We photograph bridges for cracks and rust, and each of our regional teams is to have its own aircraft, built and repaired in our workshop.
We need an unmanned petrol helicopter with a steerable camera turret.

1. Twenty aircraft a year, at no more than €8,000 each without camera and autopilot electronics.
2. Payload 5 kg, counting the turret with its camera. With only the turret aboard it flies 40 minutes on one filling.
3. The rotor is at most 2 m across, since we work beside piers.
4. With the main blades off, the aircraft fits a van rack 1.85 m long, 0.85 m wide and 0.8 m high.
5. With turret and camera, but without petrol, it weighs at most 13 kg, so that one person can lift it.
6. The camera is ours: 64 mm wide, 56 mm high, 122 mm long, 0.34 kg, 12 V, 4 W, with a 1/4-20 UNC thread in its base. Camera, video and radio run from our 11.1 V lithium packs.
7. The camera turns at least 150° to each side and tilts from 25° up to straight down, both at 60°/s. Its picture stays steady against the aircraft's movements and the rotor's shake.
8. If the engine stops in the air, the aircraft can still come down under control.
9. It flies by autopilot. A pilot can take over by radio control when the autopilot falls silent. The engine can be stopped from the ground, and by hand on the aircraft.
10. It survives a landing on one skid at three times its full weight.
11. It works outdoors in dry weather from 0 to 40 °C.
12. It carries our 0.7 kg canopy on two 5 mm pegs, one on each side, with the middles of the canopy's grommets 248 mm apart.

**Design reasoning**

**How much rotor, and how much engine**

I aim at 10 kg with turret and camera. The pieces as drawn come to an estimated 11.4 kg, so I size on that: less the 1.5 kg turret, plus 5 kg payload and 0.65 kg petrol, about 15.5 kg or 152 N.

A 1.8 m rotor sweeps 2.54 m². Hover takes 152^1.5/√(2 × 1.225 × 2.54) = 750 W ideally, and about 1,250 W at 60 % efficiency. With the tail rotor and 5 % losses that is 1,450 W. A bought 23 cm³ two-stroke gives 1.6 kW at 11,000 rpm. A 1.5 m rotor would be handier beside a pier, but needs about 1,700 W.

**Nine to one, with the engine under the mast**

The rotor turns at 1,220 rpm. One gear stage on the crankshaft would need a 12-tooth pinion against a 109-tooth gear. Such a pinion is undercut, and it puts the engine 60 mm off the mast. I use two stages. A belt from 20 to 38 teeth drives a layshaft, whose 23-tooth pinion drives the 109-tooth gear. Both stages span 66 mm, so the crankshaft stands under the mast and the heaviest unit doesn't upset the balance. The layshaft also gives the tail its 5,790 rpm.

The main gear is acetal, hobbed, 14 mm wide. At 11 N m its teeth carry 11/0.0545 = 202 N, or about 32 MPa. Ground steel would last longer, but costs more and needs oil; the acetal gear is a wearing part, whose hours have to be found in a bench run before release. Acetal swells, so the mesh has 0.25 mm of backlash and runs free up to about 95 °C.

A centrifugal clutch lets the engine idle with the rotor still. A 17 N m freewheel in the gear hub lets the rotor run on when the engine stops; the engine's peak is 1.5 × 9 = 13.5 N m. The M3 cross bolts in the 10 mm mast then carry 13.5/0.010 = 1,350 N in each shear plane, 300 MPa on the thread's core, which class 12.9 stands: it shears at about 0.6 × 1,220 = 730 MPa.

**The rotor head**

A 255 g blade with its centre about 0.47 m out pulls 0.255 × 0.47 × 128² = 2 kN. That goes from the grip through a thrust bearing and a washer into an M4 screw in the spindle's end: 2,000/8.8 = 230 MPa. The spindle rocks in two rubber dampers.

Gyros alone could steady the rotor with fewer pieces. But a pilot who takes over may do so because the electronics have failed, so I keep a mechanical flybar, mixed into each blade's pitch by a lever. Four 2 N m servos with 18 mm horns move the swashplate. At stall they push 4 × 2/0.018 = 444 N, against an estimated 150 N for collective.

**A tail shaft that must not whirl**

At 11 N m the tail rotor must push 11/1.12 = 9.8 N. A long belt in the boom would need its tension watched, so I use mitre gears and an aluminium torque tube, 7.94 × 0.7 mm and 957 mm long. Free over that length it whirls at about 1,330 rpm, and with one bearing in the middle at about 5,300, close to its running speed. Two bearings in rubber holders cut it into spans of at most 322 mm and lift the figure to about 11,800 rpm.

The boom is 25 mm tube with a 1.2 mm wall, braced by two struts. I estimate its first bending mode at 25 Hz, against the rotor's 20.4 Hz. That is close, and must be measured. One servo works the tail pitch through a pushrod and a forked bellcrank.

**Where the camera hangs**

On the nose the camera would see upward better, but 5 kg at 250 mm would shift the centre of mass by about 90 mm. Under the mast, 5 mm ahead of its axis, it shifts by about 15 mm.

The turret plate rests on four silicone dampers of 2 N/mm. With 1.5 kg on them it swings at √(8,000/1.5)/2π = 11.6 Hz and passes about half of the rotor's 20.4 Hz shake; gyros and motors work on the slower movements. The dampers stand on washers wider than the plate's holes, so a torn damper doesn't drop the camera.

Pan has a 0.3 N m gear motor and a 5 to 1 gear pair: 1.4 N m rated and 72°/s at 12 V, where speeding up the yoke takes about 0.1 N m. Tilt has a similar motor and a 3.5 to 1 belt: 1 N m and 77°/s at 12 V, against about 0.25 N m from the camera's and cradle's weight. Both home on stop pins. The cables pass through the hollow pan shaft.

**Plates, blocks and tubes for twenty a year**

Moulds and castings don't pay at this number and price. The chassis is two laser-cut 2.5 mm aluminium frames, 50 mm apart, with milled blocks between them. Dowels in the right frame line up the bearing blocks, so flat plates give true gear centres. Shafts and grips are turned. The fan's shroud, the paddles, the skid tees and other awkward shapes are printed in PA12. Servos, blades, ball links, belts and bearings are stock parts, mostly from model helicopters.

For a landing on one skid, two legs share 3 × 159 N with the canopy on, 239 N each. The foot stands 83 mm outside the socket's lower edge, so the 12 × 1 mm leg sees 20 N m and 226 MPa. 6063-T6 tube would be over its yield; I take 7075-T6, which yields at about 500 MPa.

**Petrol, heat and leads**

The 0.9 litre tank lies across both frames behind the engine, held by rubber collars in its grooves. The silencer runs along the right side. The header's loop leans out 15°, which leaves 21 mm between silencer and tank, and a bright aluminium shield stands in that gap.

The autopilot sits in a folded box on the nose with the packs in front of it, and round connectors in its rear wall part most of its leads when it comes off. One pack feeds avionics, turret and video transmitter at 11.1 V; another feeds the servos at 7.4 V. Turret and transmitter need a 12 V converter on the power board, which isn't in the model yet. Clips hold the leads along the right frame away from clutch and silencer. A small second processor hands the servos to the pilot's receiver. A switch on the left frame or a relay in the nose box earths the magneto.

**Building and servicing**

The engine goes on the base plate first, then the right frame. Layshaft, gear and mast go in as one group, with the endless belt already hung on the layshaft. The engine slides 2 mm each way in its slots to tension the belt. The left frame follows, then landing gear beams, swashplate, head, tank, exhaust and skids. The tail is built aside and pushed on to the bevel case, where a shoulder sets the gear mesh. Nose box and turret come next, and the blades last.

**Check against the brief**

- Cost: not costed; parts and workshop hours have to be priced against the €8,000 before release. Laser-cut plate, stock model parts, the acetal gear and the absence of tooling serve it.
- Payload 5 kg: missed at 40 °C, else to be tested; the engine has about 10 % in hand, and about 3 % with the 0.7 kg canopy on, but in 40 °C air hover takes √(313/288) = 1.04 times the power, and the engine loses about as much. A stronger engine is needed; its mass and the drive's loads have to be worked out.
- 40 minutes: to be tested. At about 1 kW the engine may burn up to 1 kg/kWh, or 0.67 kg in 40 minutes, which is the whole tank; with the canopy on it is about 0.72 kg, more than the tank holds. Unless the test leaves a reserve, the tank must grow.
- Rotor: met, 1.8 m.
- Van rack: met, 1.65 m over the turning tail rotor, 0.73 m over the flybar, 0.72 m high with the flybar level.
- Mass: to be weighed; 10 kg aimed at, 11.4 kg estimated, 12.1 kg with the canopy. That leaves 0.9 kg for the stronger engine, the third axis and the other changes.
- Camera and supply: size and thread met; the camera's 12 V missed, since it gets the pack's 11.1 V until the power board has its converter. Radio modem and magnetometer, 12 V units too, stay on the pack's own 11.1 V, so that a fault in the turret doesn't silence them; their running on a nearly flat pack is to be tested.
- Camera travel: angles met in flight, 170° each way, 30° up to 90° down. The speeds, 72 and 77°/s at 12 V, are missed on a nearly flat pack: straight off it, as drawn, pan falls under 60°/s below 72 × 10/12, that is at 10 V. The converter must hold the motors at 12 V. On the ground the camera's nose would sweep within 2 mm of the floor, and the dampers sag nearly that much, so it looks down only in flight.
- Steady picture: missed in roll, for which the turret has no axis; to be tested in pan and tilt. Roll needs a third axis, whose mass and ground clearance have to be worked out.
- Descent without engine: missed in yaw. The freewheel lets the rotor run on, but it sits between mast and main gear, so the tail rotor is no longer driven and runs down. The freewheel must move into the layshaft pulley, so that the rotor keeps driving the tail. Its race, bearings and end stops there, for 13.5 × 23/109 = 2.8 N m, and a fixed seat for the main gear on the mast have to be worked out. The rest is to be flown.
- Take-over and engine stops: provided; to be tested.
- Landing: missed. The leg holds, but on one skid the far side of the rear beam pulls the base plate down with about 239 × 172/75 = 550 N, and with no frame foot over that beam the 3 mm plate bends. A foot must go there, perhaps with the tank raised, and the plate be worked out for that pull at both beams. Sockets and skid tees need a drop test. With 5 kg aboard the turret's dampers would bottom; for that load each aircraft needs in its kit a second set in harder silicone, 2 × 5/1.5 = 6.7 N/mm each, which has yet to join the parts list. It comes off again afterwards, since under the turret alone those would swing at 21 Hz, in step with the rotor's shake.
- 0 to 40 °C: missed at full payload, else to be tested on a hot day.
- Canopy pegs: met, 248 mm.

One more trade-off: the centre of mass lies an estimated 26 to 34 mm behind the mast, which takes about 2° of the 8° of cyclic.

The changes named above aren't yet in the model that follows, and hold up its release.

design.py (build123d, millimetres) builds the pieces and their assembly, and ends with product, the parts list, where each made piece names the folder of its shop programs. Its other words: bodies: what moves as one, the first standing still; joins: how the copies of a body hold; joints: a tree, each at 0 in the pose drawn; loops: pins that close a linkage; couples: gears, screws, belts and cables; cables: drawn only; order: each copy with the way it comes from, and how far; show: about six seconds of the product at work; carries: the load of its use; yearly: how many are made in a year; spec: the ratings, loads, sizes and flows of such a product; drives: what moves each axis; tools: tool points with their payload; balances: it walks, flies, swims or balances. Part 1 of 6:

FILE: design.py
"""Petrol inspection helicopter with an underslung camera turret. x: its left, y: aft, z: up; the mast is the z axis."""
import math
from contextlib import contextmanager
from functools import cache

from build123d import *


X, Y, Z = Vector(1, 0, 0), Vector(0, 1, 0), Vector(0, 0, 1)
SIDES = (1, -1)

# Standard parts
PITCH = {2: 0.4, 2.5: 0.45, 3: 0.5, 4: 0.7, 5: 0.8, 6: 1, 8: 1.25}  # metric coarse threads
CLEAR = {2: 2.2, 2.5: 2.9, 3: 3.4, 4: 4.5, 5: 5.5}  # clearance holes
CAP_HEAD = {2: (3.8, 1.5), 2.5: (4.5, 2), 3: (5.5, 2.5), 4: (7, 3), 5: (8.5, 4)}  # ISO 4762: across, key
LOCK_NUT = {3: (5.5, 2.4, 4), 4: (7, 3.2, 5), 5: (8, 4.7, 6.2)}  # ISO 10511: flats, thread, height
# Steel screws are class 12.9; those without a lock nut are set with threadlocker.
BEARING = {"684": (4, 9, 4), "MR105": (5, 10, 3), "686": (6, 13, 5), "688": (8, 16, 5), "6800": (10, 19, 5), "6802": (15, 24, 5), "6805": (25, 37, 7)}
PILOT = 2.3  # for 2.9 tapping screws
KEYWAY = {2: (1.2, 1), 3: (1.8, 1.4)}  # DIN 6885 A: depth in the shaft and in the hub
DOWEL_D, DOWEL_L = 4, 10
DIAMOND_SHANK, DIAMOND = 4.02, (1.6, 2.6)  # the diamond pin's shank is p6, and its head's half diagonals leave two lands 0.8 wide
PLAY, TIGHT = 0.04, 0.03  # running and press fits
LEAD_IN = 0.3
BALL_D, BALL_FOOT, BALL_TOP = 4.8, 4, 2.4  # link ball: from its centre to its foot and to its screw's seat
LINK_EYE, LINK_WIDTH, LINK_SHANK, LINK_REACH = 8, 2.6, 4.6, 16
ROD_WIRE, ROD_THREAD, ROD_THREAD_L = 2.2, 2.5, 11
LEVER_T, LINK_HUB, WASHOUT_HUB = 5, 4, 12  # what turns on a large, a small and a long pivot bush
BUSH_D, SMALL_BUSH_D, END_PLAY = 5, 3.5, 0.1
SERVO_CASE, SERVO_HOLES, SERVO_EARS = (40.4, 20), (49.5, 10), (54.5, 2.5)  # standard servo
SERVO_OFFSET, SERVO_UP, SERVO_DOWN = 10.1, 10, 26.7
HORN_L, HORN_LOW, HORN_TOP = 18, 13, 16.5

# Landing gear
TRACK, SKID_D, SKID_WALL, SKID_Z = 400, 14, 1, 9.5
SKID_TAIL, SKID_NOSE, SKID_BEND, SKID_RISE, SKID_TIP = 265, -200, 70, 45, 28
LEG_Y, LEG_D, LEG_WALL, LEG_LEAN, LEG_START, LEG_L, LEG_BOLT = (-104, 150), 12, 1, 17, 10, 339, 17
BEAM_Z, BEAM_H, BEAM_W, CROSS_T = 295, 36, 20, 2
SOCKET_ALONG = (BEAM_Z - SKID_Z) / math.cos(math.radians(LEG_LEAN))
SOCKET_X = TRACK / 2 - SOCKET_ALONG * math.sin(math.radians(LEG_LEAN))
SOCKET_BOLTS, SOCKET_PINCH, SLIT = ((-24, 9), (-18, -9)), 11, 1.2
BLOCK_X, BLOCK_BOLTS = 48, (-6.5, 6.5)

# Chassis
BASE_Z, BASE_T = BEAM_Z + BEAM_H / 2, 3
DECK = BASE_Z + BASE_T
FRAME_IN, FRAME_T = 25, 2.5
FRAME_OUT = FRAME_IN + FRAME_T
FRAME_TOP = 553
FRAME_OUTLINE = [(-124, DECK), (230, DECK), (230, 459), (196, 459), (146, 468), (104, 506), (68, 510), (56, 528), (56, FRAME_TOP), (-36, FRAME_TOP), (-76, 493), (-100, 448), (-124, 398)]
ENGINE_WINDOW = [(-94, 327), (46, 327), (46, 402), (92, 402), (92, 427), (46, 427), (46, 452), (-58, 452), (-102, 392), (-102, 340)]
FOOT_Y, FOOT_W, FOOT_SCREW_X = (LEG_Y[0], 52, 222), 12, 7  # the middle foot holds the base plate against the belt's pull
FOOT_Z = DECK + FOOT_W / 2
SPACER_D, SHELF_SPACERS, POST_AT, POST_L, POST_STUD = 8, ((-84, 446), (-103, 414)), (85, 472), 105, 11
SIGHT_HOLE, THROTTLE_HOLE, TIE_MOUNT_AT = (110, 482), (96, 360), (-67, 469)
SERVO_PLUG, SWASH_PLUGS, LEAD_PLUGS = (30, 8, 4), ((-38, 522), (-49, 511)), ((62, 338), (180, 445))
SERVO_TIE_AT, TIE_RISE = (0, 492), 5.4  # holds a servo's lead off the main gear
CLIPS_AT, CLIP_BORE, CLIP_W, CLIP_T, CLIP_DROP, CLIP_SLEEVE = [(y, 452) for y in (-66, 50, 224)], 9, 8, 1, 12, 8.5  # for the leads along the right frame
STOP_SWITCH_AT = (-113, 372)
TRAY_BOLTS, TRAY_MOUNT_AT = [(s * 48, y) for s in SIDES for y in (-128, -143)], (-50, -161)

# Engine, clutch and main drive
ENGINE_FEET, ENGINE_SLIDE, STARTER_FLOOR = [(s * 17, t * 24) for s in SIDES for t in SIDES], 2, 4  # it slides so far each way to tension the belt
CRANK_D, CRANK_SEAT, CRANK_KEY, CLUTCH_HEX, CLUTCH_HOLE = 10, 18, (3, 16), 7, 4.2
CYLINDER_Z, FLANGE_Z, FAN_Z, PORT_Y, PORT_X, PORT_SCREW = 353, 379, 380, -46, -33, 15
FAN_D, FAN_H, FAN_HUB, FAN_BLADES = 78, 16, 6, 10
SHROUD_SCREWS = [(44.5 * math.cos(math.radians(a)), 44.5 * math.sin(math.radians(a))) for a in (-20, 40, 140, 200)]
COWL_TOP = 383
BELL_Z, BELL_D, BELL_H, BELL_HUB, BELL_FLOOR = 406, 55, 41, 20, 21
SHOE_D, SHOE_T, SHOE_GAP, LINER_D = 48, 8, 0.2, 52
BELT_Z, BELT_W, BELT_PITCH, BELT_TEETH, PULLEY_TEETH = 415, 15, 5, 56, (20, 38)  # HTD 5M
GEAR_TEETH, PINION_TEETH, MODULE, GEAR_Z, GEAR_W = 109, 23, 1, 467, 14
BACKLASH, GEAR_BACKLASH = 0.04, 0.21  # off each tooth; the acetal main gear runs free up to 95 C
FREEWHEEL_D, FREEWHEEL_OUT, FREEWHEEL_L, GEAR_BUSH, THRUST_D, HUB_FLANGE = 14, 20, 16, (1, 2), 22, 4.5  # HF1416 between two bushes (flange, barrel)
LAY_Y, LAY_Z, LAY_D = MODULE * (GEAR_TEETH + PINION_TEETH) / 2, 391, 8
LAY_SCREWS, LAY_SET_SCREW, FLAT, LAY_KEY, LAY_KEY_Z = (LAY_Y - 11, LAY_Y + 11), 401, 0.5, (2, 20), 412
GEAR_SCREWS, HALL_Y, HALL_GAP = 17, 40, 2
GEAR_BLOCK_Z, BLOCK_T, TOP_BLOCK_Z = 485, 10, 537
MITRE_TEETH, MITRE_BACK, MITRE_SCREW = 16, 16.5, 12.8  # module 1, from the apex
CASE_Z, CASE_EARS, CASE_BORE, CASE_FLOOR, SPIGOT, SEAL = (424, 458), (436, 446), 19, 4, 4, (12, 3)  # the front bevel case
MAST_D, MAST_BORE, MAST_Z, MAST_L, MAST_BOLTS = 10, 6, 453, 195, (457, 629)
CARB_AT, THROTTLE_X, THROTTLE_Z, THROTTLE_L, THROTTLE_TURN, CARB_SCREW = (-30, 348), 50, 366, 16, 75, 17
THROTTLE_SERVO = (100, 358)  # its output in the left frame
HEADER_X, HEADER_D, HEADER_WALL, HEADER_BENDS, HEADER_RUNS, HEADER_LEAN = -82, 20, 1, (30, 45), (30, 34), 15
PIPE_X, PIPE_Z = HEADER_X - 2 * HEADER_BENDS[1] * math.sin(math.radians(HEADER_LEAN)), CYLINDER_Z + 2 * HEADER_BENDS[1] * math.cos(math.radians(HEADER_LEAN))
PIPE_D, PIPE_L, PIPE_STAY = 50, 410, (219, 402)
HEADER_MOUTH = PORT_Y - HEADER_BENDS[0] - HEADER_RUNS[0] + HEADER_RUNS[1]
PIPE_Y = HEADER_MOUTH + 20
TANK_AT, TANK, TANK_R, TANK_WALL, TANK_GROOVE, TANK_COLLAR_W, NIPPLE_X, NIPPLE_Z = (168, 369), (148, 76, 88), 12, 1.2, 2, 10, 59, (28, -30)
TANK_PAD, TANK_PAD_X = (18, 52, 1), 47
BREATHER_AT = (34, 60, 468)
SHIELD_T, SHIELD_L, SHIELD_GAP, SHIELD_REACH, SHIELD_SKIRT, SHIELD_FLANGE, SHIELD_BOLTS = 1.5, 86, 6, 42, 24, (52, 14), ((-18, 9), (18, 9))  # under the silencer
SHIELD_Z = TANK_AT[1] + TANK[2] / 2 + SHIELD_GAP

# Swashplate and head; in the head x runs along the flybar and y along the blades
AZIMUTH = 23
SERVO_Y, SERVO_Z, HORN_DROP = 18, 516, 12
SWASH_Z, SWASH_INNER, SWASH_OUTER, GUIDE_Y, GUIDE_SCREWS = 577, 20, 36, 48, (540, 548)
WASHOUT_Z, WASHOUT_HALF, WASHOUT_H, PIN_Y = 604, 9, 14, 7.25
BLADE_Z, FLYBAR_Z, HEAD_TOP = 660, 689, 716
HUB_HALF, HUB_L, HUB_DROP, HUB_RISE, HUB_FLAT, SEESAW_HALF, SEESAW_L = 10, 34, 40, 43, 8, 6, 30
SPINDLE_D, SPINDLE_L, DAMPER = 8, 108, (14, 8)
GRIP_Y, GRIP_D, GRIP_L, GRIP_FLAT, GRIP_SHOULDER, GRIP_FORK, GRIP_BOLT, ARM_SCREWS = 25, 26, 64, 12, 18.5, 37, 53, (9.5, 15.5)
MIXER_IN, MIXER_PIVOT, MIXER_OUT, PITCH_ARM_W, GROOVE_X = SWASH_INNER, 32, 49, 8, 11  # the pitch rods stand upright, and so don't twist the swashplate
MIXER_Y = BALL_FOOT + LEVER_T + END_PLAY
CONTROL_BALL, CONTROL_WALL, WASHOUT_BOSS = 22.5, 3.6, 9  # the boss leads the control rod clear of the spindle as that rocks in its dampers
FLYBAR_D, FLYBAR_L, FLYBAR_SPAN, PADDLE_L, PADDLE_CHORD, CONTROL_T, COLLAR_T, COLLAR_BALL = 4, 600, 730, 97, 54, 6, 7, 12
ROTOR_D, CHORD, BLADE_T, ROOT_T, DROOP = 1800, 68, 9, 16, 18

# Tail
BOOM_Z, BOOM_D, TAIL_Y, BOOM_CLAMP_Y, CLAMP_BOLT = 437, 25, 1120, (135, 212), 16
BOOM_WALL = 1.2
CARRIER_L, CARRIER_COLLAR, CARRIER_SCREWS, CUP_L = 28, 6, (11, 18.5), 14
BOOM_Y = LAY_Y + MITRE_BACK + CARRIER_COLLAR
BOOM_L = TAIL_Y - LAY_Y - 2 * (MITRE_BACK + CARRIER_COLLAR)
TUBE_D, TUBE_WALL, TUBE_PIN, TUBE_BEARINGS, CUP_BORE = 7.94, 0.7, 4, (432, 754), 8.1  # drawn tube 5/16 inch
TUBE_Y = LAY_Y + MITRE_BACK + CARRIER_L + 4
TUBE_L = TAIL_Y + LAY_Y - 2 * TUBE_Y
BOX_HALF, BOX_NECK, BOX_SCREW, BOX_BORE = 16, 44, 11, 25  # tail gearbox
TAIL_X, TAIL_D, TAIL_CHORD, TAIL_AZIMUTH, TAIL_SHAFT_D, TAIL_SHAFT = 68, 296, 30, 15, 6, (-14, 75)
TAIL_GRIP_Z, TAIL_BOLT, TAIL_ROOT_T, TAIL_ARM, TAIL_BALL_Z = 6.5, 33, 5, 13, 6
TAIL_GRIP_D, TAIL_GRIP_FLAT, TAIL_FORK = 15, 7, 10.2
SLIDER_X, SPIDER_X, CRANK_Y, CRANK_OUT, CRANK_IN, BRACKET_T = 34, 46.5, 21, 19, 28, 4
PITCH_RING, FORK_PIN, FORK_REACH = (20, 25, 7), (3, 8), 3  # the fork's pins reach so far into the ring's grooves
CRANK_Z = BOOM_Z - BOX_HALF - BRACKET_T - END_PLAY - LEVER_T / 2
PUSHROD_X, PUSHROD_Z = 8, CRANK_Z - LEVER_T / 2 - BALL_FOOT
TAIL_SERVO_Y, ROD_GUIDE_Y = 345, (430, 730, 965)
SADDLE_HALF, SADDLE_T, SADDLE_SCREW, SADDLE_PINCH, STRUT_RISE = 19, 10, 6, 17.5, 7
STRUT_TIES, BUNDLE_RISE = (170, 310, 385), 5.2  # along the right strut
COMPASS_Y, COMPASS_SPAN, COMPASS_SCREWS, STAB_Y = 525, 120, ((14, -40), (-14, 40)), 700
STRUT_D, STRUT_WALL, STRUT_END, STRUT_FLAT, FIN_T = 8, 0.8, 7, 22, 2
STRUT_FOOT, STRUT_HEAD = (FOOT_Y[2], FOOT_Z), (STAB_Y, BOOM_Z + STRUT_RISE)
STRUT_SPAN = math.dist(STRUT_FOOT, STRUT_HEAD)
FIN_OUTLINE = [(-82, 2), (20, -154), (76, -154), (26, 0), (42, 110), (2, 110)]  # from the tail shaft
STAB_OUTLINE = [(0, -18), (88, 88), (88, 132), (0, 62), (-88, 132), (-88, 88)]

# Avionics
NOSE_Y, NOSE_W, NOSE_L, NOSE_H, NOSE_T, TRAY_T, RIM = -251, 116, 158, 142.5, 1.5, 2.5, (9, 5)
NOSE_TOP = BASE_Z + NOSE_H + NOSE_T
LID_SCREWS = [(s * x, y) for s in SIDES for x, y in ((30, -73), (52, -40), (52, 43), (52, 73))]
SHELF_SCREWS = LID_SCREWS[3::4]
LAMPS = ((35, -30), (42, -22))
SOCKET_D, NOSE_SOCKETS = 12, [(-39, z) for z in (432, 412, 392, 372, 334)] + [(-18, z) for z in (432, 412)]
COAX_D, COAX_PITCH, COAX_AT = 6.35, 0.7, (-18, 392)  # SMA, 1/4-36 UNS
FUSES, FUSE_REACH = ((-205, 341), (-267, 413)), (26, 40)  # avionics, servos
SWITCHES, CHARGE_AT, LEAD_AT = ((-219, 424), (-219, 404)), (-192, 416), (10, 444)
RECEIVER_AT, VIDEO_AT, VIDEO, VIDEO_LINE, PATCH_AT, PATCH = (-268, 414), (-228, 355), (76, 28, 11), (-28, 24, 42), (-243, 358), (38, 22, 48, 5)
BOARD_Y, BOARD, BOARD_T, BOARD_HOLES, BOARD_GAP = -265, (80, 100), 1.6, (70, 90), 25
TONGUE, TONGUE_POST = (-30, 72), (4, 55.5)  # the power board reaches so far out from under the autopilot board
POWER_PLUGS = {"avionics pack": (-7, 55.5), "servo pack": (34, 61), "switch": (-11.5, 66), "servos": (5, 66), "payload": (12, 55), "radio": (21, 55), "magneto": (-22, 65), "autopilot": (33, -20)}
PILOT_PLUGS = {"servos": (16, 45), "radio": (-4, 45), "compass": (-20, 45), "turret": (-35, 28), "aerial": (-33, -14), "receiver": (35, 22), "lamps": (35, 4), "power": (35, -20), "inertial": (0, -45)}
DRIVER_PLUGS = {"supply": (0, 22), "pan": (-20, 6), "tilt": (20, 6), "camera": (0, -22)}
IMU, IMU_FEET = (56, 70, 28), [(s * 19, t * 26) for s in SIDES for t in SIDES]
POUCH, POUCH_X, POUCH_Z, CLOTH, FLAP_DROP = (56, 30, 122), 29.5, 312, 1, 62
SHELF_T, SHELF_Y, SHELF_BAR, RADIO_Y, RADIO, RADIO_FOOT = 2, (-184, -100), (114, 12), -147, (90, 106, 30), 6
RADIO_FEET = [(s * 18, y) for s in SIDES for y in (-168, -106)]
RADIO_SCREWS = [(s * 39.5, t * 47.5) for s in SIDES for t in SIDES]

# Turret
TURRET_GAP, TURRET_T, PAN_Y = 8, 3, -5
ISOLATOR_D, ISOLATOR_H, ISOLATOR_NECK, HANGER_D, HANGER_WASHER = 20, 19, 14, 7, 1.5  # the turret rests on them at 12 Hz
TURRET_Z = BEAM_Z - BEAM_H / 2 - TURRET_GAP - TURRET_T
PAN_TEETH, PAN_GEAR_Z, PAN_GEAR_W, PAN_SCREWS, PAN_PILOT, PAN_MOTOR_ANGLE, STOP_X = (100, 20), 247, 6, 18.5, 30, -25, 40
PAN_BACKLASH = 0.14  # off each tooth of the acetal pan gear, which runs free up to 75 C
PAN_REACH = MODULE * sum(PAN_TEETH) / 2
PAN_MOTOR_AT = (PAN_REACH * math.cos(math.radians(PAN_MOTOR_ANGLE)), PAN_REACH * math.sin(math.radians(PAN_MOTOR_ANGLE)))
YOKE_TOP, YOKE_T, YOKE_GAP, YOKE_HALF, YOKE_W, ARM_T, CORNER_W, SHAFT_SCREWS = 236, 3, 18, 100, 36, 5, 14, 12
MOTOR_SCREW, TILT_MOTOR_SCREW = 6.5, 8.5
YOKE_SCREWS, ARM_SCREW_Y = [(s * (YOKE_HALF - CORNER_W / 2), t * 13) for s in SIDES for t in SIDES], 6
TILT_Z, TILT_TEETH, TILT_BELT_TEETH, TILT_PITCH, TILT_BELT_X = 102, (42, 12), 79, 3, -111.5  # HTD 3M
TILT_STOPS, TILT_PIN_R, TILT_PIN = (-95, 35), 16.5, (3, 14)  # the driver homes on the upper stop
CRADLE_Z, CRADLE_HALF, CRADLE_W, CRADLE_T, SIDE_T, CRADLE_SCREWS, AXLE_SCREWS = 31, 91, 70, 6, 3, (-28, -9, 9, 28), 8
CAMERA, CAMERA_Y = (64, 122, 56), -16
GYRO_TIE_DROP = 23  # under the tilt axis, on the left cheek
DRIVER, DRIVER_Z, DRIVER_HOLES, DRIVER_GAP = (50, 56), 190, [(s * 12, t * 22) for s in SIDES for t in SIDES], 6


def belt_span(pitch, teeth, wheels):
    """The distance between two pulleys that a belt of so many teeth gives."""
    r1, r2 = (n * pitch / (2 * math.pi) for n in wheels)
    free = pitch * teeth - math.pi * (r1 + r2)
    return (free + math.sqrt(free**2 - 8 * (r1 - r2) ** 2)) / 4


TILT_SPAN = belt_span(TILT_PITCH, TILT_BELT_TEETH, TILT_TEETH)


# ---------------------------------------------------------------- features
UP = (Align.CENTER, Align.CENTER, Align.MIN)


def at(point, z=Z, x=None):
    """A place whose z axis points along z."""
    z = Vector(z).normalized()
    x = Vector(x) if x is not None else (Y if abs(z.X) > 0.9 else X)
    return Location(Plane(point, x_dir=x - z * x.dot(z), z_dir=z))


def polar(radius, angle):
    return radius * math.cos(math.radians(angle)), radius * math.sin(math.radians(angle))


def broken(section, size=LEAD_IN):
    """A turned section (radius, height; anticlockwise) with its square outer corners chamfered."""
    out = []
    for before, corner, after in zip(section[-1:] + section[:-1], section, section[1:] + section[:1]):
        a, b = Vector(before) - Vector(corner), Vector(after) - Vector(corner)
        square = abs(a.normalized().dot(b.normalized())) < 0.05 and b.cross(a).Z > 0
        if square and corner[0] > 0 and min(a.length, b.length) > 3 * size:
            out += [(corner[0] + v.X * size, corner[1] + v.Y * size) for v in (a.normalized(), b.normalized())]
        else:
            out.append(corner)
    return out


def steps(*pairs):
    """Points of a stepped contour from (diameter, from, to) lengths."""
    return [(d / 2, z) for d, start, end in pairs for z in (start, end)]


def ring_section(bore, outside, length):
    return steps((outside, 0, length), (bore, length, 0))


def turned(section, mode=Mode.ADD):
    with BuildSketch(Plane.XZ) as half:
        Polygon(*section, align=None)
    revolve(half.sketch, Axis.Z, mode=mode)


def cut(section, places):
    tool = Solid.revolve(Face(Wire.make_polygon([(r, 0, z) for r, z in section])), 360, Axis.Z)
    with Locations(*places):
        add(tool, mode=Mode.SUBTRACT)


def drilled(d, depth, *places):
    cut([(0, 0), (d / 2, 0), (d / 2, -depth), (0, -depth)], places)


def seat(d, depth, *places):
    """A bored seat with its lead-in."""
    cut([(0, 0), (d / 2 + LEAD_IN, 0), (d / 2, -LEAD_IN), (d / 2, -depth), (0, -depth)], places)


def tapped(d, depth, *places):
    """A blind thread, with three pitches of core hole and the drill's point under it."""
    core, floor = (d - PITCH[d]) / 2, depth + 3 * PITCH[d]
    cut([(0, 0), (d / 2, 0), (d / 2, -depth), (core, -depth), (core, -floor), (0, -floor - 0.6 * core)], places)


def dowel_holes(depth, *places):
    """Reamed blind holes, with the drill's run-out under them."""
    core = DOWEL_D / 2 - 0.1
    cut([(0, 0), (DOWEL_D / 2, 0), (DOWEL_D / 2, -depth), (core, -depth), (core, -depth - 0.5), (0, -depth - 0.5 - 0.6 * core)], places)


def keyseat(key, where):
    """where: on the shaft's surface at the key's middle, x along the shaft."""
    with BuildSketch(Plane(where)) as slot:
        SlotOverall(key[1], key[0])
    extrude(slot.sketch, -KEYWAY[key[0]][0], mode=Mode.SUBTRACT)


def holes(d, *points):
    with Locations(*points):
        Circle(d / 2, mode=Mode.SUBTRACT)


def rounded(points, radius, mode=Mode.ADD):
    """A polygon with round corners, in the open sketch."""
    face = Face(Wire.make_polygon([(x, y, 0) for x, y in points]))
    face = face.fillet_2d(radius, face.vertices())
    add(face if face.normal_at().Z > 0 else -face, mode=mode)


def mirrored(half):
    return half + [(-x, y) for x, y in half[::-1] if x]


def slab(x0, x1, y0, y1, z0, z1, mode=Mode.ADD):
    with Locations(((x0 + x1) / 2, (y0 + y1) / 2, (z0 + z1) / 2)):
        Box(abs(x1 - x0), abs(y1 - y0), abs(z1 - z0), mode=mode)


def boss(d, length, *places, mode=Mode.ADD):
    with Locations(*places):
        Cylinder(d / 2, length, align=UP, mode=mode)


def gear_face(teeth, backlash=BACKLASH):
    """Involute teeth of 20 degrees; the first tooth lies on x."""
    pitch = MODULE * teeth / 2
    base, root, tip = pitch * math.cos(math.radians(20)), pitch - 1.25 * MODULE, pitch + MODULE
    involute = lambda r: math.tan(math.acos(base / r)) - math.acos(base / r)
    half = lambda r: math.degrees((math.pi * MODULE / 2 - backlash) / (2 * pitch) + involute(pitch) - involute(max(r, base)))
    start, edges = max(root, base), []
    for k in range(teeth):
        a = 360 * k / teeth
        up, down = ([polar(r, a + s * half(r)) for r in (start, (start + tip) / 2, tip)] for s in (-1, 1))
        first, last, following = polar(root, a - half(root)), polar(root, a + half(root)), polar(root, a + 360 / teeth - half(root))
        edges += [Edge.make_three_point_arc(*up), Edge.make_line(up[2], down[2]), Edge.make_three_point_arc(*down[::-1]), Edge.make_line(last, following)]
        if start > root:
            edges += [Edge.make_line(first, up[0]), Edge.make_line(down[0], last)]
    face = Face(Wire(edges))
    return face if face.normal_at().Z > 0 else -face


def aerofoil(x, chord, thickness, nose, sag=0):
    """A symmetric four-digit section across x, its leading edge at y = nose."""
    stations = (1, 0.8, 0.6, 0.45, 0.3, 0.18, 0.09, 0.035, 0.008)
    half = lambda s: 5 * thickness * (0.2969 * s**0.5 - 0.126 * s - 0.3516 * s**2 + 0.2843 * s**3 - 0.1015 * s**4) + 0.3 * s
    upper = [(x, nose - s * chord, half(s)) for s in stations]
    points = [(x, y, z - sag) for _, y, z in upper + [(x, nose, 0)] + [(x, y, -z) for _, y, z in upper[::-1]]]
    return Face(Wire([Edge.make_spline(points), Edge.make_line(points[-1], points[0])]))


# ---------------------------------------------------------------- landing gear
def bent_tube(d, wall, path):
    with BuildSketch(Plane(path @ 0, z_dir=path % 0)) as ring:
        Circle(d / 2)
        Circle(d / 2 - wall, mode=Mode.SUBTRACT)
    sweep(ring.sketch, path)


def make_skid():
    with BuildLine(Plane.YZ) as line:
        run = Line((SKID_TAIL, 0), (SKID_NOSE, 0))
        bend = JernArc((SKID_NOSE, 0), (-1, 0), SKID_BEND, -SKID_RISE)
        PolarLine(bend @ 1, SKID_TIP, 180 - SKID_RISE)
    with BuildPart() as skid:
        bent_tube(SKID_D, SKID_WALL, line.wire())
        drilled(CLEAR[3], SKID_D, *[at((SKID_D / 2, y, 0), X) for y in LEG_Y])
    return skid.part


def make_leg():
    with BuildPart() as leg:
        turned(ring_section(LEG_D - 2 * LEG_WALL, LEG_D, LEG_L))
        drilled(CLEAR[3], LEG_D, at((LEG_D / 2, 0, LEG_BOLT - LEG_START), X), at((0, LEG_D / 2, SOCKET_ALONG - LEG_START), Y))
    return leg.part


def make_skid_tee():
    """A sleeve round the skid, with a spigot inside the leg."""
    with BuildPart() as tee:
        boss(2 * SKID_Z, 34, at((0, -17, 0), Y))
        turned(broken(steps((LEG_D, 0, LEG_START), (LEG_D - 2 * LEG_WALL - 0.2, LEG_START, LEG_BOLT + 10), (0, LEG_BOLT + 10, 0))))
        bolts = (at((SKID_Z + 0.5, 0, LEG_BOLT), X), Rot(0, LEG_LEAN, 0) * at((SKID_Z + 0.5, 0, 0), X))
        boss(7.5, 2 * SKID_Z + 1, bolts[1] * Pos(0, 0, -2 * SKID_Z - 1))
        drilled(SKID_D + 0.2, 34, at((0, 17, 0), Y))
        drilled(CLEAR[3], 2 * SKID_Z + 1, *bolts)
    return tee.part


def level(x, z):
    """A point of the beam, as the leaning leg socket has it."""
    v = Vector(x, z).rotate(Axis.Z, -LEG_LEAN)
    return v.X, v.Y


def make_leg_socket():
    """z runs along the leg, x outward. The slit takes up the play; a cross bolt carries the landing load."""
    with BuildPart() as socket:
        with BuildSketch(Plane.XZ):
            rounded([(16, -16), (16, 16), (-9, 16), level(-31, 15), level(-25, -16), (-9, -16)], 2)
            holes(CLEAR[3], (0, 0), *[level(*p) for p in SOCKET_BOLTS])
        extrude(amount=BEAM_W / 2, both=True)
        seat(LEG_D, 32, (0, 0, 16))
        slab(0, 17, -SLIT / 2, SLIT / 2, -17, 17, Mode.SUBTRACT)
        drilled(CLEAR[4], BEAM_W / 2, at((SOCKET_PINCH, -BEAM_W / 2, 0), -Y))
        drilled(4, BEAM_W / 2, at((SOCKET_PINCH, BEAM_W / 2, 0), Y))
    return socket.part


def make_cross_plate():
    lean = math.tan(math.radians(LEG_LEAN)) * BEAM_H / 2
    with BuildPart() as plate:
        with BuildSketch():
            rounded(mirrored([(SOCKET_X + 6.5 + lean, -BEAM_H / 2), (SOCKET_X + 6.5 - lean, BEAM_H / 2)]), 2)
            holes(CLEAR[3], *[(s * (SOCKET_X + x), z) for s in SIDES for x, z in ((0, 0), *SOCKET_BOLTS)], *[(s * BLOCK_X + x, 0) for s in SIDES for x in BLOCK_BOLTS])
            SlotOverall(62, 18, mode=Mode.SUBTRACT)
            with Locations((71, 0), (-71, 0)):
                SlotOverall(22, 14, rotation=90, mode=Mode.SUBTRACT)
        extrude(amount=CROSS_T)
    return plate.part


def make_beam_block():
    with BuildPart() as block:
        with BuildSketch(Plane.XZ):
            rounded(mirrored([(6, -BEAM_H / 2), (6, -9), (11, -4), (11, 4), (6, 9), (6, BEAM_H / 2)]), 3.2)
            holes(CLEAR[3], *[(x, 0) for x in BLOCK_BOLTS])
        extrude(amount=BEAM_W / 2, both=True)
        tapped(4, 11, at((0, 0, BEAM_H / 2)), at((0, 0, -BEAM_H / 2), -Z))
    return block.part


# ---------------------------------------------------------------- chassis
def make_base_plate():
    with BuildPart() as plate:
        with BuildSketch():
            rounded(mirrored([(60, -151), (60, -92), (44, -70), (44, 118), (60, 138), (60, 162), (FRAME_OUT, 180), (FRAME_OUT, 232)]), 4)
            holes(CLEAR[4], *[(s * BLOCK_X, y) for s in SIDES for y in LEG_Y], *[(s * FOOT_SCREW_X, y) for s in SIDES for y in FOOT_Y], *TRAY_BOLTS)
            with Locations(*ENGINE_FEET):
                SlotCenterToCenter(2 * ENGINE_SLIDE, CLEAR[5], rotation=90, mode=Mode.SUBTRACT)
            holes(30, (0, 0), (0, -133))
            with Locations((0, -64)):
                RectangleRounded(40, 52, 10, mode=Mode.SUBTRACT)
            with Locations((0, 138)):
                RectangleRounded(40, 144, 10, mode=Mode.SUBTRACT)
        extrude(amount=BASE_T)
    return plate.part


SERVO_SCREWS = [(s * SERVO_Y + t * SERVO_HOLES[1] / 2, SERVO_Z + u * SERVO_HOLES[0] / 2) for s in SIDES for t in SIDES for u in SIDES]
TOP_SCREWS = [(s * SERVO_Y, FRAME_TOP - 4.5) for s in SIDES]
GEAR_BLOCK_SCREWS = [(y, GEAR_BLOCK_Z + BLOCK_T / 2) for y in LAY_SCREWS]
LAY_BLOCK_SCREWS = [(y, LAY_Z) for y in LAY_SCREWS]
THROTTLE_SCREWS = [(THROTTLE_SERVO[0] + t * SERVO_HOLES[1] / 2, THROTTLE_SERVO[1] + SERVO_OFFSET + u * SERVO_HOLES[0] / 2) for t in SIDES for u in SIDES]
CLAMP_BOLTS = [(y, BOOM_Z + s * CLAMP_BOLT) for y in BOOM_CLAMP_Y for s in SIDES]
CASE_SCREWS, CASE_DOWELS = ([(LAY_Y + y, sum(CASE_EARS) / 2) for y in pair] for pair in ((-8, 16), (0, 8)))
TOP_DOWELS, GEAR_BLOCK_DOWELS, LAY_BLOCK_DOWELS = [(s * 9, FRAME_TOP - 6) for s in SIDES], [(y, GEAR_BLOCK_Z + BLOCK_T / 2) for y in (0, LAY_Y)], [(LAY_Y + s * 5, LAY_Z) for s in SIDES]
SHIELD_SCREWS = [(TANK_AT[0] + y, SHIELD_Z + z) for y, z in SHIELD_BOLTS]


def side_frame(left):
    """x runs aft and y up. Dowels in the right frame line up all bearing blocks."""
    with BuildPart() as frame:
        with BuildSketch():
            rounded(FRAME_OUTLINE, 4)
            rounded(ENGINE_WINDOW, 6, Mode.SUBTRACT)
            with Locations((0, GEAR_Z + GEAR_W / 2)):
                RectangleRounded(106, 18, 4, mode=Mode.SUBTRACT)
            with Locations(TANK_AT):
                RectangleRounded(TANK[1] + 2, TANK[2] + 2, TANK_R + 1, mode=Mode.SUBTRACT)
            with Locations(*[(s * SERVO_Y, SERVO_Z) for s in SIDES], *[(THROTTLE_SERVO[0], THROTTLE_SERVO[1] + SERVO_OFFSET)] * left):
                RectangleRounded(SERVO_CASE[1] + 0.6, SERVO_CASE[0] + 0.6, 1, mode=Mode.SUBTRACT)
            holes(24, SIGHT_HOLE, *[THROTTLE_HOLE] * (not left))
            holes(CLEAR[5], POST_AT, *[PIPE_STAY] * (not left))
            holes(CLEAR[3], *SERVO_SCREWS, *TOP_SCREWS, *GEAR_BLOCK_SCREWS, *LAY_BLOCK_SCREWS, *CASE_SCREWS, *CLAMP_BOLTS, *SHELF_SPACERS,
                  *[(GUIDE_Y, z) for z in GUIDE_SCREWS], *(THROTTLE_SCREWS if left else SHIELD_SCREWS + CLIPS_AT))
            if left:
                holes(6.2, STOP_SWITCH_AT)
            else:
                holes(DOWEL_D, *TOP_DOWELS, *GEAR_BLOCK_DOWELS, *LAY_BLOCK_DOWELS, *CASE_DOWELS)
            holes(CLEAR[4], *[(y, FOOT_Z) for y in FOOT_Y])
        extrude(amount=FRAME_T)
    return frame.part


def make_left_frame():
    return side_frame(True)


def make_right_frame():
    return side_frame(False)


def side_threads(points, floor):
    """M3 threads in both ends of a block that stands between the frames."""
    tapped(3, 8.5, *[at((s * FRAME_IN, y, z - floor), s * X) for s in SIDES for y, z in points])


def side_dowels(points, floor):
    dowel_holes(DOWEL_L - FRAME_T, *[at((-FRAME_IN, y, z - floor), -X) for y, z in points])


def make_frame_foot():
    with BuildPart() as foot:
        Box(2 * FRAME_IN, FOOT_W, FOOT_W)
        drilled(4, FOOT_W, *[(s * FOOT_SCREW_X, 0, FOOT_W / 2) for s in SIDES])
        tapped(4, 10.5, *[at((s * FRAME_IN, 0, 0), s * X) for s in SIDES])
    return foot.part


HORN_RELIEF = (36, 60, 1)  # under the block, for the inner servo horns at full throw


def make_top_block():
    height = FRAME_TOP - TOP_BLOCK_Z
    with BuildPart() as block:
        with BuildSketch():
            rounded(mirrored([(13, -14), (13, -27), (FRAME_IN, -27), (FRAME_IN, 27), (13, 27), (13, 14)]), 3.5)
        extrude(amount=height)
        seat(BEARING["6800"][1], 5, (0, 0, height))
        drilled(16, height, (0, 0, height))
        Box(*HORN_RELIEF, align=(Align.CENTER, Align.CENTER, Align.MIN), mode=Mode.SUBTRACT)
        side_threads(TOP_SCREWS + [p for p in SERVO_SCREWS if p[1] > SERVO_Z], TOP_BLOCK_Z)
        side_dowels(TOP_DOWELS, TOP_BLOCK_Z)
    return block.part


def make_gear_block():
    """Carries the lower mast bearing and the upper layshaft bearing, bored in one setting."""
    with BuildPart() as block:
        with BuildSketch():
            rounded(mirrored([(FRAME_IN, -28), (FRAME_IN, 28), (11, 28), (11, 50), (FRAME_IN, 50), (FRAME_IN, 82)]), 2.5)
            holes(16, (0, 0))
            holes(13.5, (0, LAY_Y))
            holes(5, (0, HALL_Y))
        extrude(amount=BLOCK_T)
        seat(BEARING["6800"][1], 5, at((0, 0, 0), -Z))
        seat(BEARING["688"][1], 5, at((0, LAY_Y, 0), -Z))
        side_threads(GEAR_BLOCK_SCREWS + [p for p in SERVO_SCREWS if p[1] < SERVO_Z], GEAR_BLOCK_Z)
        side_dowels(GEAR_BLOCK_DOWELS, GEAR_BLOCK_Z)
    return block.part


def make_layshaft_block():
    with BuildPart() as block:
        with BuildSketch():
            RectangleRounded(2 * FRAME_IN, 31, 2)
            holes(13.5, (0, 0))
        extrude(amount=BLOCK_T / 2, both=True)
        seat(BEARING["688"][1], 5, (0, 0, BLOCK_T / 2))
        side_threads([(y - LAY_Y, z) for y, z in LAY_BLOCK_SCREWS], LAY_Z)
        side_dowels([(y - LAY_Y, z) for y, z in LAY_BLOCK_DOWELS], LAY_Z)
    return block.part


CASE_BACK, CASE_LUG = MITRE_BACK + SPIGOT, MITRE_BACK + CARRIER_SCREWS[1] + 5
CASE_WAY = CASE_BACK - 4


def make_bevel_case():
    """Holds grease round the front mitre gears, whose apex is the origin. The boom's carrier stops on its back, which sets the mesh, and is screwed to its lug."""
    low, top, half = *[z - BOOM_Z for z in CASE_Z], BOOM_D / 2
    with BuildPart() as case:
        slab(-half, half, -half, CASE_BACK, low, top)
        slab(-FRAME_IN, FRAME_IN, -half, CASE_BACK, *[z - BOOM_Z for z in CASE_EARS])
        with BuildSketch(Plane.XY.offset(half)):
            Polygon(*mirrored([(half, CASE_BACK), (4, CASE_LUG)]), align=None)
        extrude(amount=top - half)
        seat(CASE_BORE, top - low - CASE_FLOOR, (0, 0, top))
        drilled(CASE_BORE, CASE_WAY, at((0, CASE_BACK, 0), Y))
        seat(*SEAL, at((0, 0, low), -Z))
        drilled(LAY_D + 1, CASE_FLOOR, at((0, 0, low), -Z))
        drilled(CLEAR[3], top - half, *[(0, MITRE_BACK + z, top) for z in CARRIER_SCREWS])
        side_threads([(y - LAY_Y, z) for y, z in CASE_SCREWS], BOOM_Z)
        side_dowels([(y - LAY_Y, z) for y, z in CASE_DOWELS], BOOM_Z)
    return case.part


def make_boom_clamp():
    """One half; the through bolts draw two of them on to the boom."""
    with BuildPart() as clamp:
        with BuildSketch():
            with Locations(((FRAME_IN + 0.4) / 2, 0)):
                RectangleRounded(FRAME_IN - 0.4, 41, 1)
            holes(BOOM_D - 2 * TIGHT, (0, 0))
        extrude(amount=6, both=True)
        drilled(CLEAR[3], FRAME_IN, *[at((FRAME_IN, s * CLAMP_BOLT, 0), X) for s in SIDES])
    return clamp.part


SPACER_SECTION = broken(steps((SPACER_D, 0, 2 * FRAME_IN), (0, 2 * FRAME_IN, 0)))


def make_spacer():
    with BuildPart() as spacer:
        turned(SPACER_SECTION)
        tapped(3, 9, at((0, 0, 2 * FRAME_IN)), at((0, 0, 0), -Z))
    return spacer.part


POST_SECTION = broken(steps((5, -POST_STUD, 0), (8, 0, POST_L - 12), (5, POST_L - 12, POST_L), (0, POST_L, -POST_STUD)))
POST_SPACER_SECTION = broken(steps((10, 0, 2 * FRAME_IN), (0, 2 * FRAME_IN, 0)))


def make_post_spacer():
    with BuildPart() as spacer:
        turned(POST_SPACER_SECTION)
        tapped(5, POST_STUD, at((0, 0, 2 * FRAME_IN)), at((0, 0, 0), -Z))
    return spacer.part


def make_canopy_post():
    with BuildPart() as post:
        turned(POST_SECTION)
    return post.part


def make_tank_collar():
    """Stretched into a groove of the tank, it bears on the outside of a frame."""
    with BuildPart() as collar:
        with BuildSketch():
            for grow, mode in ((4, Mode.ADD), (-TANK_GROOVE - 0.4, Mode.SUBTRACT)):
                RectangleRounded(TANK[1] + 2 * grow, TANK[2] + 2 * grow, TANK_R + grow, mode=mode)
        extrude(amount=TANK_COLLAR_W)
    return collar.part


SKIRT_FALL, SHIELD_NOTCH = 45, 10


def make_heat_shield():
    """Left bright, it throws back the silencer's heat; the rotor's wash passes on both sides. x runs outward from the frame."""
    t, along, across = SHIELD_T, Vector(polar(SHIELD_SKIRT, -SKIRT_FALL)), Vector(polar(SHIELD_T, 90 - SKIRT_FALL))
    knee, over = Vector(SHIELD_REACH, 0), Vector(SHIELD_REACH + t * math.tan(math.radians(SKIRT_FALL / 2)), t)
    with BuildPart() as shield:
        with BuildSketch(Plane.XZ) as section:
            Polygon((0, SHIELD_FLANGE[1]), (0, 0), knee, knee + along, knee + along + across, over, (t, t), (t, SHIELD_FLANGE[1]), align=None)
            for corner, radius in (((t, t), t), ((0, 0), 2 * t), (knee, t), (over, 2 * t)):
                fillet(section.vertices().sort_by_distance(Vector(corner))[0], radius)
        extrude(amount=SHIELD_L / 2, both=True)
        for s in SIDES:
            slab(0, SHIELD_NOTCH, s * SHIELD_FLANGE[0] / 2, s * SHIELD_L, 0, SHIELD_FLANGE[1], Mode.SUBTRACT)
        drilled(CLEAR[3], t, *[at((t, y, z), X) for y, z in SHIELD_BOLTS])
    return shield.part


STARTER_SLEEVE_SECTION = broken(steps((10, 0, STARTER_FLOOR), (12, STARTER_FLOOR, STARTER_FLOOR + 1), (5.2, STARTER_FLOOR + 1, 0)))


def make_starter_sleeve():
    """Takes an engine screw's pull past the starter's nylon, on to the base plate."""
    with BuildPart() as sleeve:
        turned(STARTER_SLEEVE_SECTION)
    return sleeve.part


# ---------------------------------------------------------------- fan, clutch, exhaust
FAN_SECTION, CRANK_KEYWAY = ring_section(CRANK_D, FAN_D, FAN_H), CRANK_D / 2 + KEYWAY[CRANK_KEY[0]][1]


def make_fan():
    with BuildPart() as fan:
        turned(FAN_SECTION)
        with BuildSketch(Plane.XY.offset(2)):
            Circle(FAN_D / 2 + 1)
            with PolarLocations(31, FAN_BLADES):
                Rectangle(20, 2, mode=Mode.SUBTRACT)
        extrude(amount=FAN_H, mode=Mode.SUBTRACT)
        boss(20, FAN_HUB, (0, 0, 0))
        drilled(CRANK_D, FAN_HUB, (0, 0, FAN_HUB))
        slab(0, CRANK_KEYWAY, -CRANK_KEY[0] / 2, CRANK_KEY[0] / 2, 0, FAN_HUB, Mode.SUBTRACT)
    return fan.part


def make_shroud():
    """Air comes in at the top and leaves forward and down into the engine's cowl, which keeps the duct off the hot fins."""
    with BuildPart() as shroud:
        with BuildSketch():
            Circle(43)
            with Locations((0, -56)):
                RectangleRounded(46, 64, 8)
            with Locations(*SHROUD_SCREWS):
                Circle(3.5)
        extrude(amount=21)
        with BuildSketch():
            Circle(41)
            with Locations((0, -56)):
                RectangleRounded(42, 60, 6)
        extrude(amount=19, mode=Mode.SUBTRACT)
        slab(-30, 30, -90, PORT_Y, 0, COWL_TOP - FLANGE_Z, Mode.SUBTRACT)
        drilled(50, 3, (0, 0, 21))
        drilled(CLEAR[3], 21, *[(x, y, 21) for x, y in SHROUD_SCREWS])
    return shroud.part


NUT_H, CLUTCH_BORE_L = BELL_Z - FAN_Z - FAN_HUB, CRANK_SEAT - FAN_HUB + 1
CLUTCH_SHAFT_L, CLUTCH_HEX_L = NUT_H + BELL_FLOOR + SHOE_T + 1.7, SHOE_T + 2  # it ends under the shoes' top
CLUTCH_SHAFT_SECTION = broken(steps((20, 0, NUT_H - 3), (10.4, NUT_H - 3, NUT_H), (8, NUT_H, CLUTCH_SHAFT_L), (0, CLUTCH_SHAFT_L, CLUTCH_BORE_L), (CRANK_D, CLUTCH_BORE_L, 0)))


def make_clutch_shaft():
    """Keyed on the crankshaft, it drives the shoes by a hexagon; one screw through it clamps shoes, bearings and fan, and carries no torque."""
    with BuildPart() as shaft:
        turned(CLUTCH_SHAFT_SECTION)
        drilled(CLUTCH_HOLE, CLUTCH_SHAFT_L, (0, 0, CLUTCH_SHAFT_L))
        with BuildSketch():
            with Locations((CRANK_KEYWAY / 2, 0)):
                SlotCenterToCenter(CRANK_KEYWAY, CRANK_KEY[0])
        extrude(amount=CLUTCH_BORE_L - 1, mode=Mode.SUBTRACT)
        with BuildSketch(Plane.XY.offset(CLUTCH_SHAFT_L)):
            Circle(8)
            RegularPolygon((CLUTCH_HEX - PLAY) / 2, 6, major_radius=False, mode=Mode.SUBTRACT)
        extrude(amount=-CLUTCH_HEX_L, mode=Mode.SUBTRACT)
    return shaft.part


BELL_SEAT = BEARING["688"][1] - 0.02  # N7, since these outer rings turn under the belt's pull
BELL_SECTION = broken(steps((BELL_HUB - PLAY, 0, BELL_FLOOR - 3), (BELL_D, BELL_FLOOR - 3, BELL_H), (LINER_D, BELL_H, BELL_FLOOR), (BELL_SEAT, BELL_FLOOR, BELL_FLOOR - 5), (13.5, BELL_FLOOR - 5, 5), (BELL_SEAT, 5, 0)))


def make_clutch_bell():
    with BuildPart() as bell:
        turned(BELL_SECTION)
        drilled(6, 3, *[at((*polar(BELL_D / 2, a), BELL_H - 5), (*polar(1, a), 0), Z) for a in range(0, 360, 20)])
    return bell.part


BELL_SLEEVE_SECTION = broken(ring_section(8.1, 10.4, BELL_FLOOR - 10), 0.15)


def make_bell_sleeve():
    """Between the inner rings, so that tightening the shoes doesn't load the balls."""
    with BuildPart() as sleeve:
        turned(BELL_SLEEVE_SECTION)
    return sleeve.part


LINER_SECTION = broken(ring_section(SHOE_D + 2 * SHOE_GAP, LINER_D - 0.1, SHOE_T + 3))


def make_clutch_liner():
    with BuildPart() as liner:
        turned(LINER_SECTION)
    return liner.part


SHOES_SECTION = steps((10.4, 0, 2), (SHOE_D, 2, SHOE_T + 2), (CLUTCH_HEX - 0.2, SHOE_T + 2, 0))

def make_clutch_shoes():
    """Two shoes in one piece with their hub: each swings out on a thin root, meets the liner at 4000 rpm and passes 6 N m at 11000."""
    with BuildPart() as shoes:
        turned(SHOES_SECTION)
        with BuildSketch(Plane.XY.offset(2)):
            for s in SIDES:
                with Locations((s * 5, s * 12.75)):
                    SlotCenterToCenter(40, 4.6)
                with Locations((-s * 15, s * 12.75)):
                    Circle(3)
        extrude(amount=SHOE_T, mode=Mode.SUBTRACT)
        hexagon(CLUTCH_HEX, 0, SHOE_T + 2, Mode.SUBTRACT)
    return shoes.part


def make_header():
    """From the port it runs out, forward, up and back; its loop leans out, away from the tank. Its paint is silicone, for 600 C."""
    x, front = HEADER_X - PORT_X, -HEADER_BENDS[0] - HEADER_RUNS[0]
    low, high = Vector(x, front, 0), Vector(PIPE_X - PORT_X, front, PIPE_Z - CYLINDER_Z)
    with BuildLine() as line:
        out = Line((0, 0, 0), (x + HEADER_BENDS[0], 0, 0))
        TangentArc(out @ 1, (x, -HEADER_BENDS[0], 0), tangent=(-1, 0, 0))
        Line((x, -HEADER_BENDS[0], 0), low)
        ThreePointArc(low, (low + high) / 2 - Y * HEADER_BENDS[1], high)
        Line(high, high + Y * HEADER_RUNS[1])
    with BuildPart() as header:
        bent_tube(HEADER_D, HEADER_WALL, line.wire())
    return header.part


def make_header_flange():
    with BuildPart() as flange:
        with BuildSketch():
            rounded(mirrored([(6, -21), (15, -7), (15, 7), (6, 21)]), 5)
            holes(HEADER_D + 0.2, (0, 0))
            holes(CLEAR[4], (0, PORT_SCREW + 0.5), (0, -PORT_SCREW - 0.5))
        extrude(amount=3)
    return flange.part


# ---------------------------------------------------------------- main drive
PINION_FROM, PINION_TO = GEAR_Z - 1 - LAY_Z, GEAR_Z + GEAR_W + 1 - LAY_Z
LAY_SHOULDER, LAY_TOP = BOOM_Z + MITRE_BACK - LAY_Z, GEAR_BLOCK_Z - LAY_Z
LAY_FLATS = (LAY_SET_SCREW - LAY_Z, BOOM_Z + MITRE_SCREW - LAY_Z - 0.5)
LAYSHAFT_SECTION = broken(steps((LAY_D, 0, LAY_SHOULDER), (CASE_BORE - 0.4, LAY_SHOULDER, PINION_FROM), (MODULE * (PINION_TEETH + 2), PINION_FROM, PINION_TO),
                                (10.4, PINION_TO, LAY_TOP), (LAY_D, LAY_TOP, LAY_TOP + 5), (0, LAY_TOP + 5, 0)))


def flats(d, width, *heights):
    """Flats for set screws, toward x."""
    for z in heights:
        slab(d / 2 - FLAT, d, -d, d, z - width / 2, z + width / 2, Mode.SUBTRACT)


def make_layshaft():
    """The land under its pinion closes the top of the bevel case."""
    with BuildPart() as shaft:
        turned(LAYSHAFT_SECTION)
        with BuildSketch(Plane.XY.offset(PINION_FROM)):
            Circle(MODULE * PINION_TEETH)
            add(gear_face(PINION_TEETH), mode=Mode.SUBTRACT)
        extrude(amount=PINION_TO - PINION_FROM, mode=Mode.SUBTRACT)
        flats(LAY_D, 6, *LAY_FLATS)
        keyseat(LAY_KEY, at((0, LAY_D / 2, LAY_KEY_Z - LAY_Z), Y, Z))
    return shaft.part


GEAR_PILOT = 26
MAIN_GEAR_SECTION = ring_section(GEAR_PILOT, MODULE * (GEAR_TEETH + 2), GEAR_W)


def make_main_gear():
    with BuildPart() as gear:
        with BuildSketch():
            add(gear_face(GEAR_TEETH, GEAR_BACKLASH))
            holes(GEAR_PILOT, (0, 0))
            holes(CLEAR[3], *[polar(GEAR_SCREWS, a) for a in range(0, 360, 90)])
            holes(22, *[polar(36, a) for a in range(30, 360, 60)])
        extrude(amount=GEAR_W)
        drilled(3.9, 2.5, (HALL_Y, 0, GEAR_W))  # the magnet is pressed in
    return gear.part


GEAR_HUB_L = FREEWHEEL_L + 2 * GEAR_BUSH[1]
GEAR_HUB_Z, GEAR_HUB_TOP = GEAR_Z - HUB_FLANGE, GEAR_HUB_L - HUB_FLANGE
GEAR_HUB_SECTION = broken(steps((42, -HUB_FLANGE, 0), (GEAR_PILOT - PLAY, 0, GEAR_HUB_TOP), (FREEWHEEL_OUT - TIGHT, GEAR_HUB_TOP, -HUB_FLANGE)))


def make_gear_hub():
    with BuildPart() as hub:
        turned(GEAR_HUB_SECTION)
        drilled(3, HUB_FLANGE, *[(*polar(GEAR_SCREWS, a), 0) for a in range(0, 360, 90)])
    return hub.part


GEAR_BUSH_SECTION = broken(steps((FREEWHEEL_OUT, -GEAR_BUSH[1], 0), (THRUST_D, 0, GEAR_BUSH[0]), (FREEWHEEL_D + PLAY, GEAR_BUSH[0], -GEAR_BUSH[1])))


def make_gear_bush():
    """One in each end of the hub: they take the mesh force off the rollers, and their flanges leave the gear 0.2 of end play."""
    with BuildPart() as bush:
        turned(GEAR_BUSH_SECTION)
    return bush.part


SLEEVE_FLANGE, SLEEVE_TOP = GEAR_HUB_Z - GEAR_BUSH[0] - END_PLAY, GEAR_HUB_Z + GEAR_HUB_L + GEAR_BUSH[0] + END_PLAY
GEAR_WASHER_SECTION = steps((THRUST_D, 0, 1), (12.6, 1, GEAR_BLOCK_Z - SLEEVE_TOP), (MAST_D + 0.1, GEAR_BLOCK_Z - SLEEVE_TOP, 0))


def make_gear_washer():
    """Leads the lift from the freewheel's sleeve into the lower mast bearing, and holds the gear down."""
    with BuildPart() as washer:
        turned(GEAR_WASHER_SECTION)
    return washer.part


MAST_STEP = FRAME_TOP + 8 - MAST_Z
MAST_SECTION = broken(steps((MAST_D, 0, MAST_STEP), (MAST_D - PLAY, MAST_STEP, MAST_L), (MAST_BORE, MAST_L, 0)))


def make_mast():
    with BuildPart() as mast:
        turned(MAST_SECTION)
        drilled(3.1, MAST_D, *[at((MAST_D / 2, 0, z - MAST_Z), X) for z in MAST_BOLTS])
    return mast.part


MAST_COLLAR_SECTION = broken(steps((12.6, 0, 0.5), (18, 0.5, 7), (MAST_D, 7, 0)))


def make_mast_collar():
    with BuildPart() as collar:
        turned(MAST_COLLAR_SECTION)
        drilled(3, 9, at((9, 0, 3.75), X))
    return collar.part


# ---------------------------------------------------------------- swashplate and washout
INNER_FLAT, OUTER_FLAT = SWASH_INNER - BALL_FOOT, SWASH_OUTER - BALL_FOOT
QUARTERS = (X, Y, -X, -Y)
INNER_RING_SECTION = broken(steps((25, -12, -5), (28.4, -5, -4), (34, -4, 3), (19 - TIGHT, 3, -3), (17.5, -3, -6), (20, -6, -12)))
OUTER_RING_SECTION = broken([(21.5, -13), (26, -13), (OUTER_FLAT + 0.5, -3.5), (OUTER_FLAT + 0.5, 3.5), *steps((54, 3.5, -5), (37, -5, -12), (34.5, -12, -13))])


def make_swash_inner_ring():
    with BuildPart() as ring:
        turned(INNER_RING_SECTION)
        Box(2 * INNER_FLAT, 2 * INNER_FLAT, 30, mode=Mode.INTERSECT)
        drilled(2, 8, *[at(way * INNER_FLAT, way) for way in QUARTERS])
    return ring.part


def make_swash_outer_ring():
    with BuildPart() as ring:
        turned(OUTER_RING_SECTION)
        with BuildSketch(Plane.XY.offset(-14)) as star:
            Circle(21.5)
            Rectangle(2 * OUTER_FLAT, 7)
            Rectangle(7, 2 * OUTER_FLAT)
            fillet(star.vertices().filter_by(lambda v: v.center().length < 22), 3.5)
        extrude(amount=20, mode=Mode.INTERSECT)
        drilled(2, 6, *[at(way * OUTER_FLAT, way) for way in QUARTERS])
    return ring.part


GUIDE_PIN_L = 15
ROLLER_SECTION = broken(ring_section(3.05, 5, 9), 0.15)


def make_guide_roller():
    with BuildPart() as roller:
        turned(ROLLER_SECTION)
    return roller.part


def make_guide_pin():
    """Clamped on the rear ball, it carries the roller that runs in the guide."""
    with BuildPart() as pin:
        turned(ring_section(2.2, 3, GUIDE_PIN_L))
    return pin.part


def make_swash_guide():
    foot = GUIDE_SCREWS[0] - 4 - SWASH_Z
    with BuildPart() as guide:
        with BuildSketch(Plane.XZ):
            rounded(mirrored([(7, foot), (5, 39)]), 3)
            with Locations((0, 4)):
                SlotOverall(44, 5.3, rotation=90, mode=Mode.SUBTRACT)
        extrude(amount=2.5, both=True)
        slab(-FRAME_IN, FRAME_IN, -4.5, 4.5, foot, FRAME_TOP - 1 - SWASH_Z)
        drilled(PILOT, 10, *[at((s * FRAME_IN, 0, z - SWASH_Z), s * X) for s in SIDES for z in GUIDE_SCREWS])
    return guide.part


def make_washout_base():
    with BuildPart() as base:
        with BuildSketch():
            RectangleRounded(2 * WASHOUT_HALF, 20, 4)
            holes(2.1, (0, PIN_Y), (0, -PIN_Y))
        extrude(amount=WASHOUT_H / 2, both=True)
        seat(MAST_D, WASHOUT_H, (0, 0, WASHOUT_H / 2))
        drilled(3, 2 * WASHOUT_HALF, at((WASHOUT_HALF, 0, 0), X))
    return base.part


def lever_outline(*arms):
    """A pivot eye with tapered arms to the given points."""
    Circle(4.5)
    for x, y in arms:
        with Locations(Rot(0, 0, math.degrees(math.atan2(y, x)))):
            Polygon((0, -4), (math.hypot(x, y), -3), (math.hypot(x, y), 3), (0, 4), align=None)
        with Locations((x, y)):
            Circle(3)


WASHOUT_REACH = WASHOUT_HALF - WASHOUT_HUB / 2


def make_washout_arm():
    with BuildPart() as arm:
        with BuildSketch():
            lever_outline((CONTROL_BALL, 0), (-SWASH_INNER, 0))
            holes(BUSH_D, (0, 0))
        extrude(amount=LEVER_T)
        boss(6, WASHOUT_REACH, (-SWASH_INNER, 0, -WASHOUT_REACH))
        boss(6, WASHOUT_BOSS, (CONTROL_BALL, 0, LEVER_T))
        drilled(2, LEVER_T + WASHOUT_REACH, (-SWASH_INNER, 0, LEVER_T))
        tapped(2, 5, (CONTROL_BALL, 0, LEVER_T + WASHOUT_BOSS))
    return arm.part


BUSH_FLANGE = 1.6  # keeps the tip of a 10 mm screw clear of mast and flybar
BUSH_L = {"Pivot bush": LEVER_T + 2 * END_PLAY + BUSH_FLANGE, "Link bush": LINK_HUB + 2 * END_PLAY + 0.6, "Washout bush": WASHOUT_HUB + 2 * END_PLAY + 0.6}
BUSH_SECTION = broken(steps((BUSH_D - PLAY, 0, LEVER_T + 2 * END_PLAY), (7, LEVER_T + 2 * END_PLAY, BUSH_L["Pivot bush"]), (3.1, BUSH_L["Pivot bush"], 0)), 0.15)
SMALL_BUSH_SECTION, LONG_BUSH_SECTION = (steps((SMALL_BUSH_D - PLAY, 0, length - 0.6), (5, length - 0.6, length), (2.1, length, 0)) for length in (BUSH_L["Link bush"], BUSH_L["Washout bush"]))


def make_pivot_bush():
    with BuildPart() as bush:
        turned(BUSH_SECTION)
    return bush.part


def make_link_bush():
    with BuildPart() as bush:
        turned(SMALL_BUSH_SECTION)
    return bush.part


def make_washout_bush():
    with BuildPart() as bush:
        turned(LONG_BUSH_SECTION)
    return bush.part


# ---------------------------------------------------------------- rotor head
CHEEK = SEESAW_HALF + END_PLAY + LEVER_T
FLYBAR_RISE = FLYBAR_Z - BLADE_Z
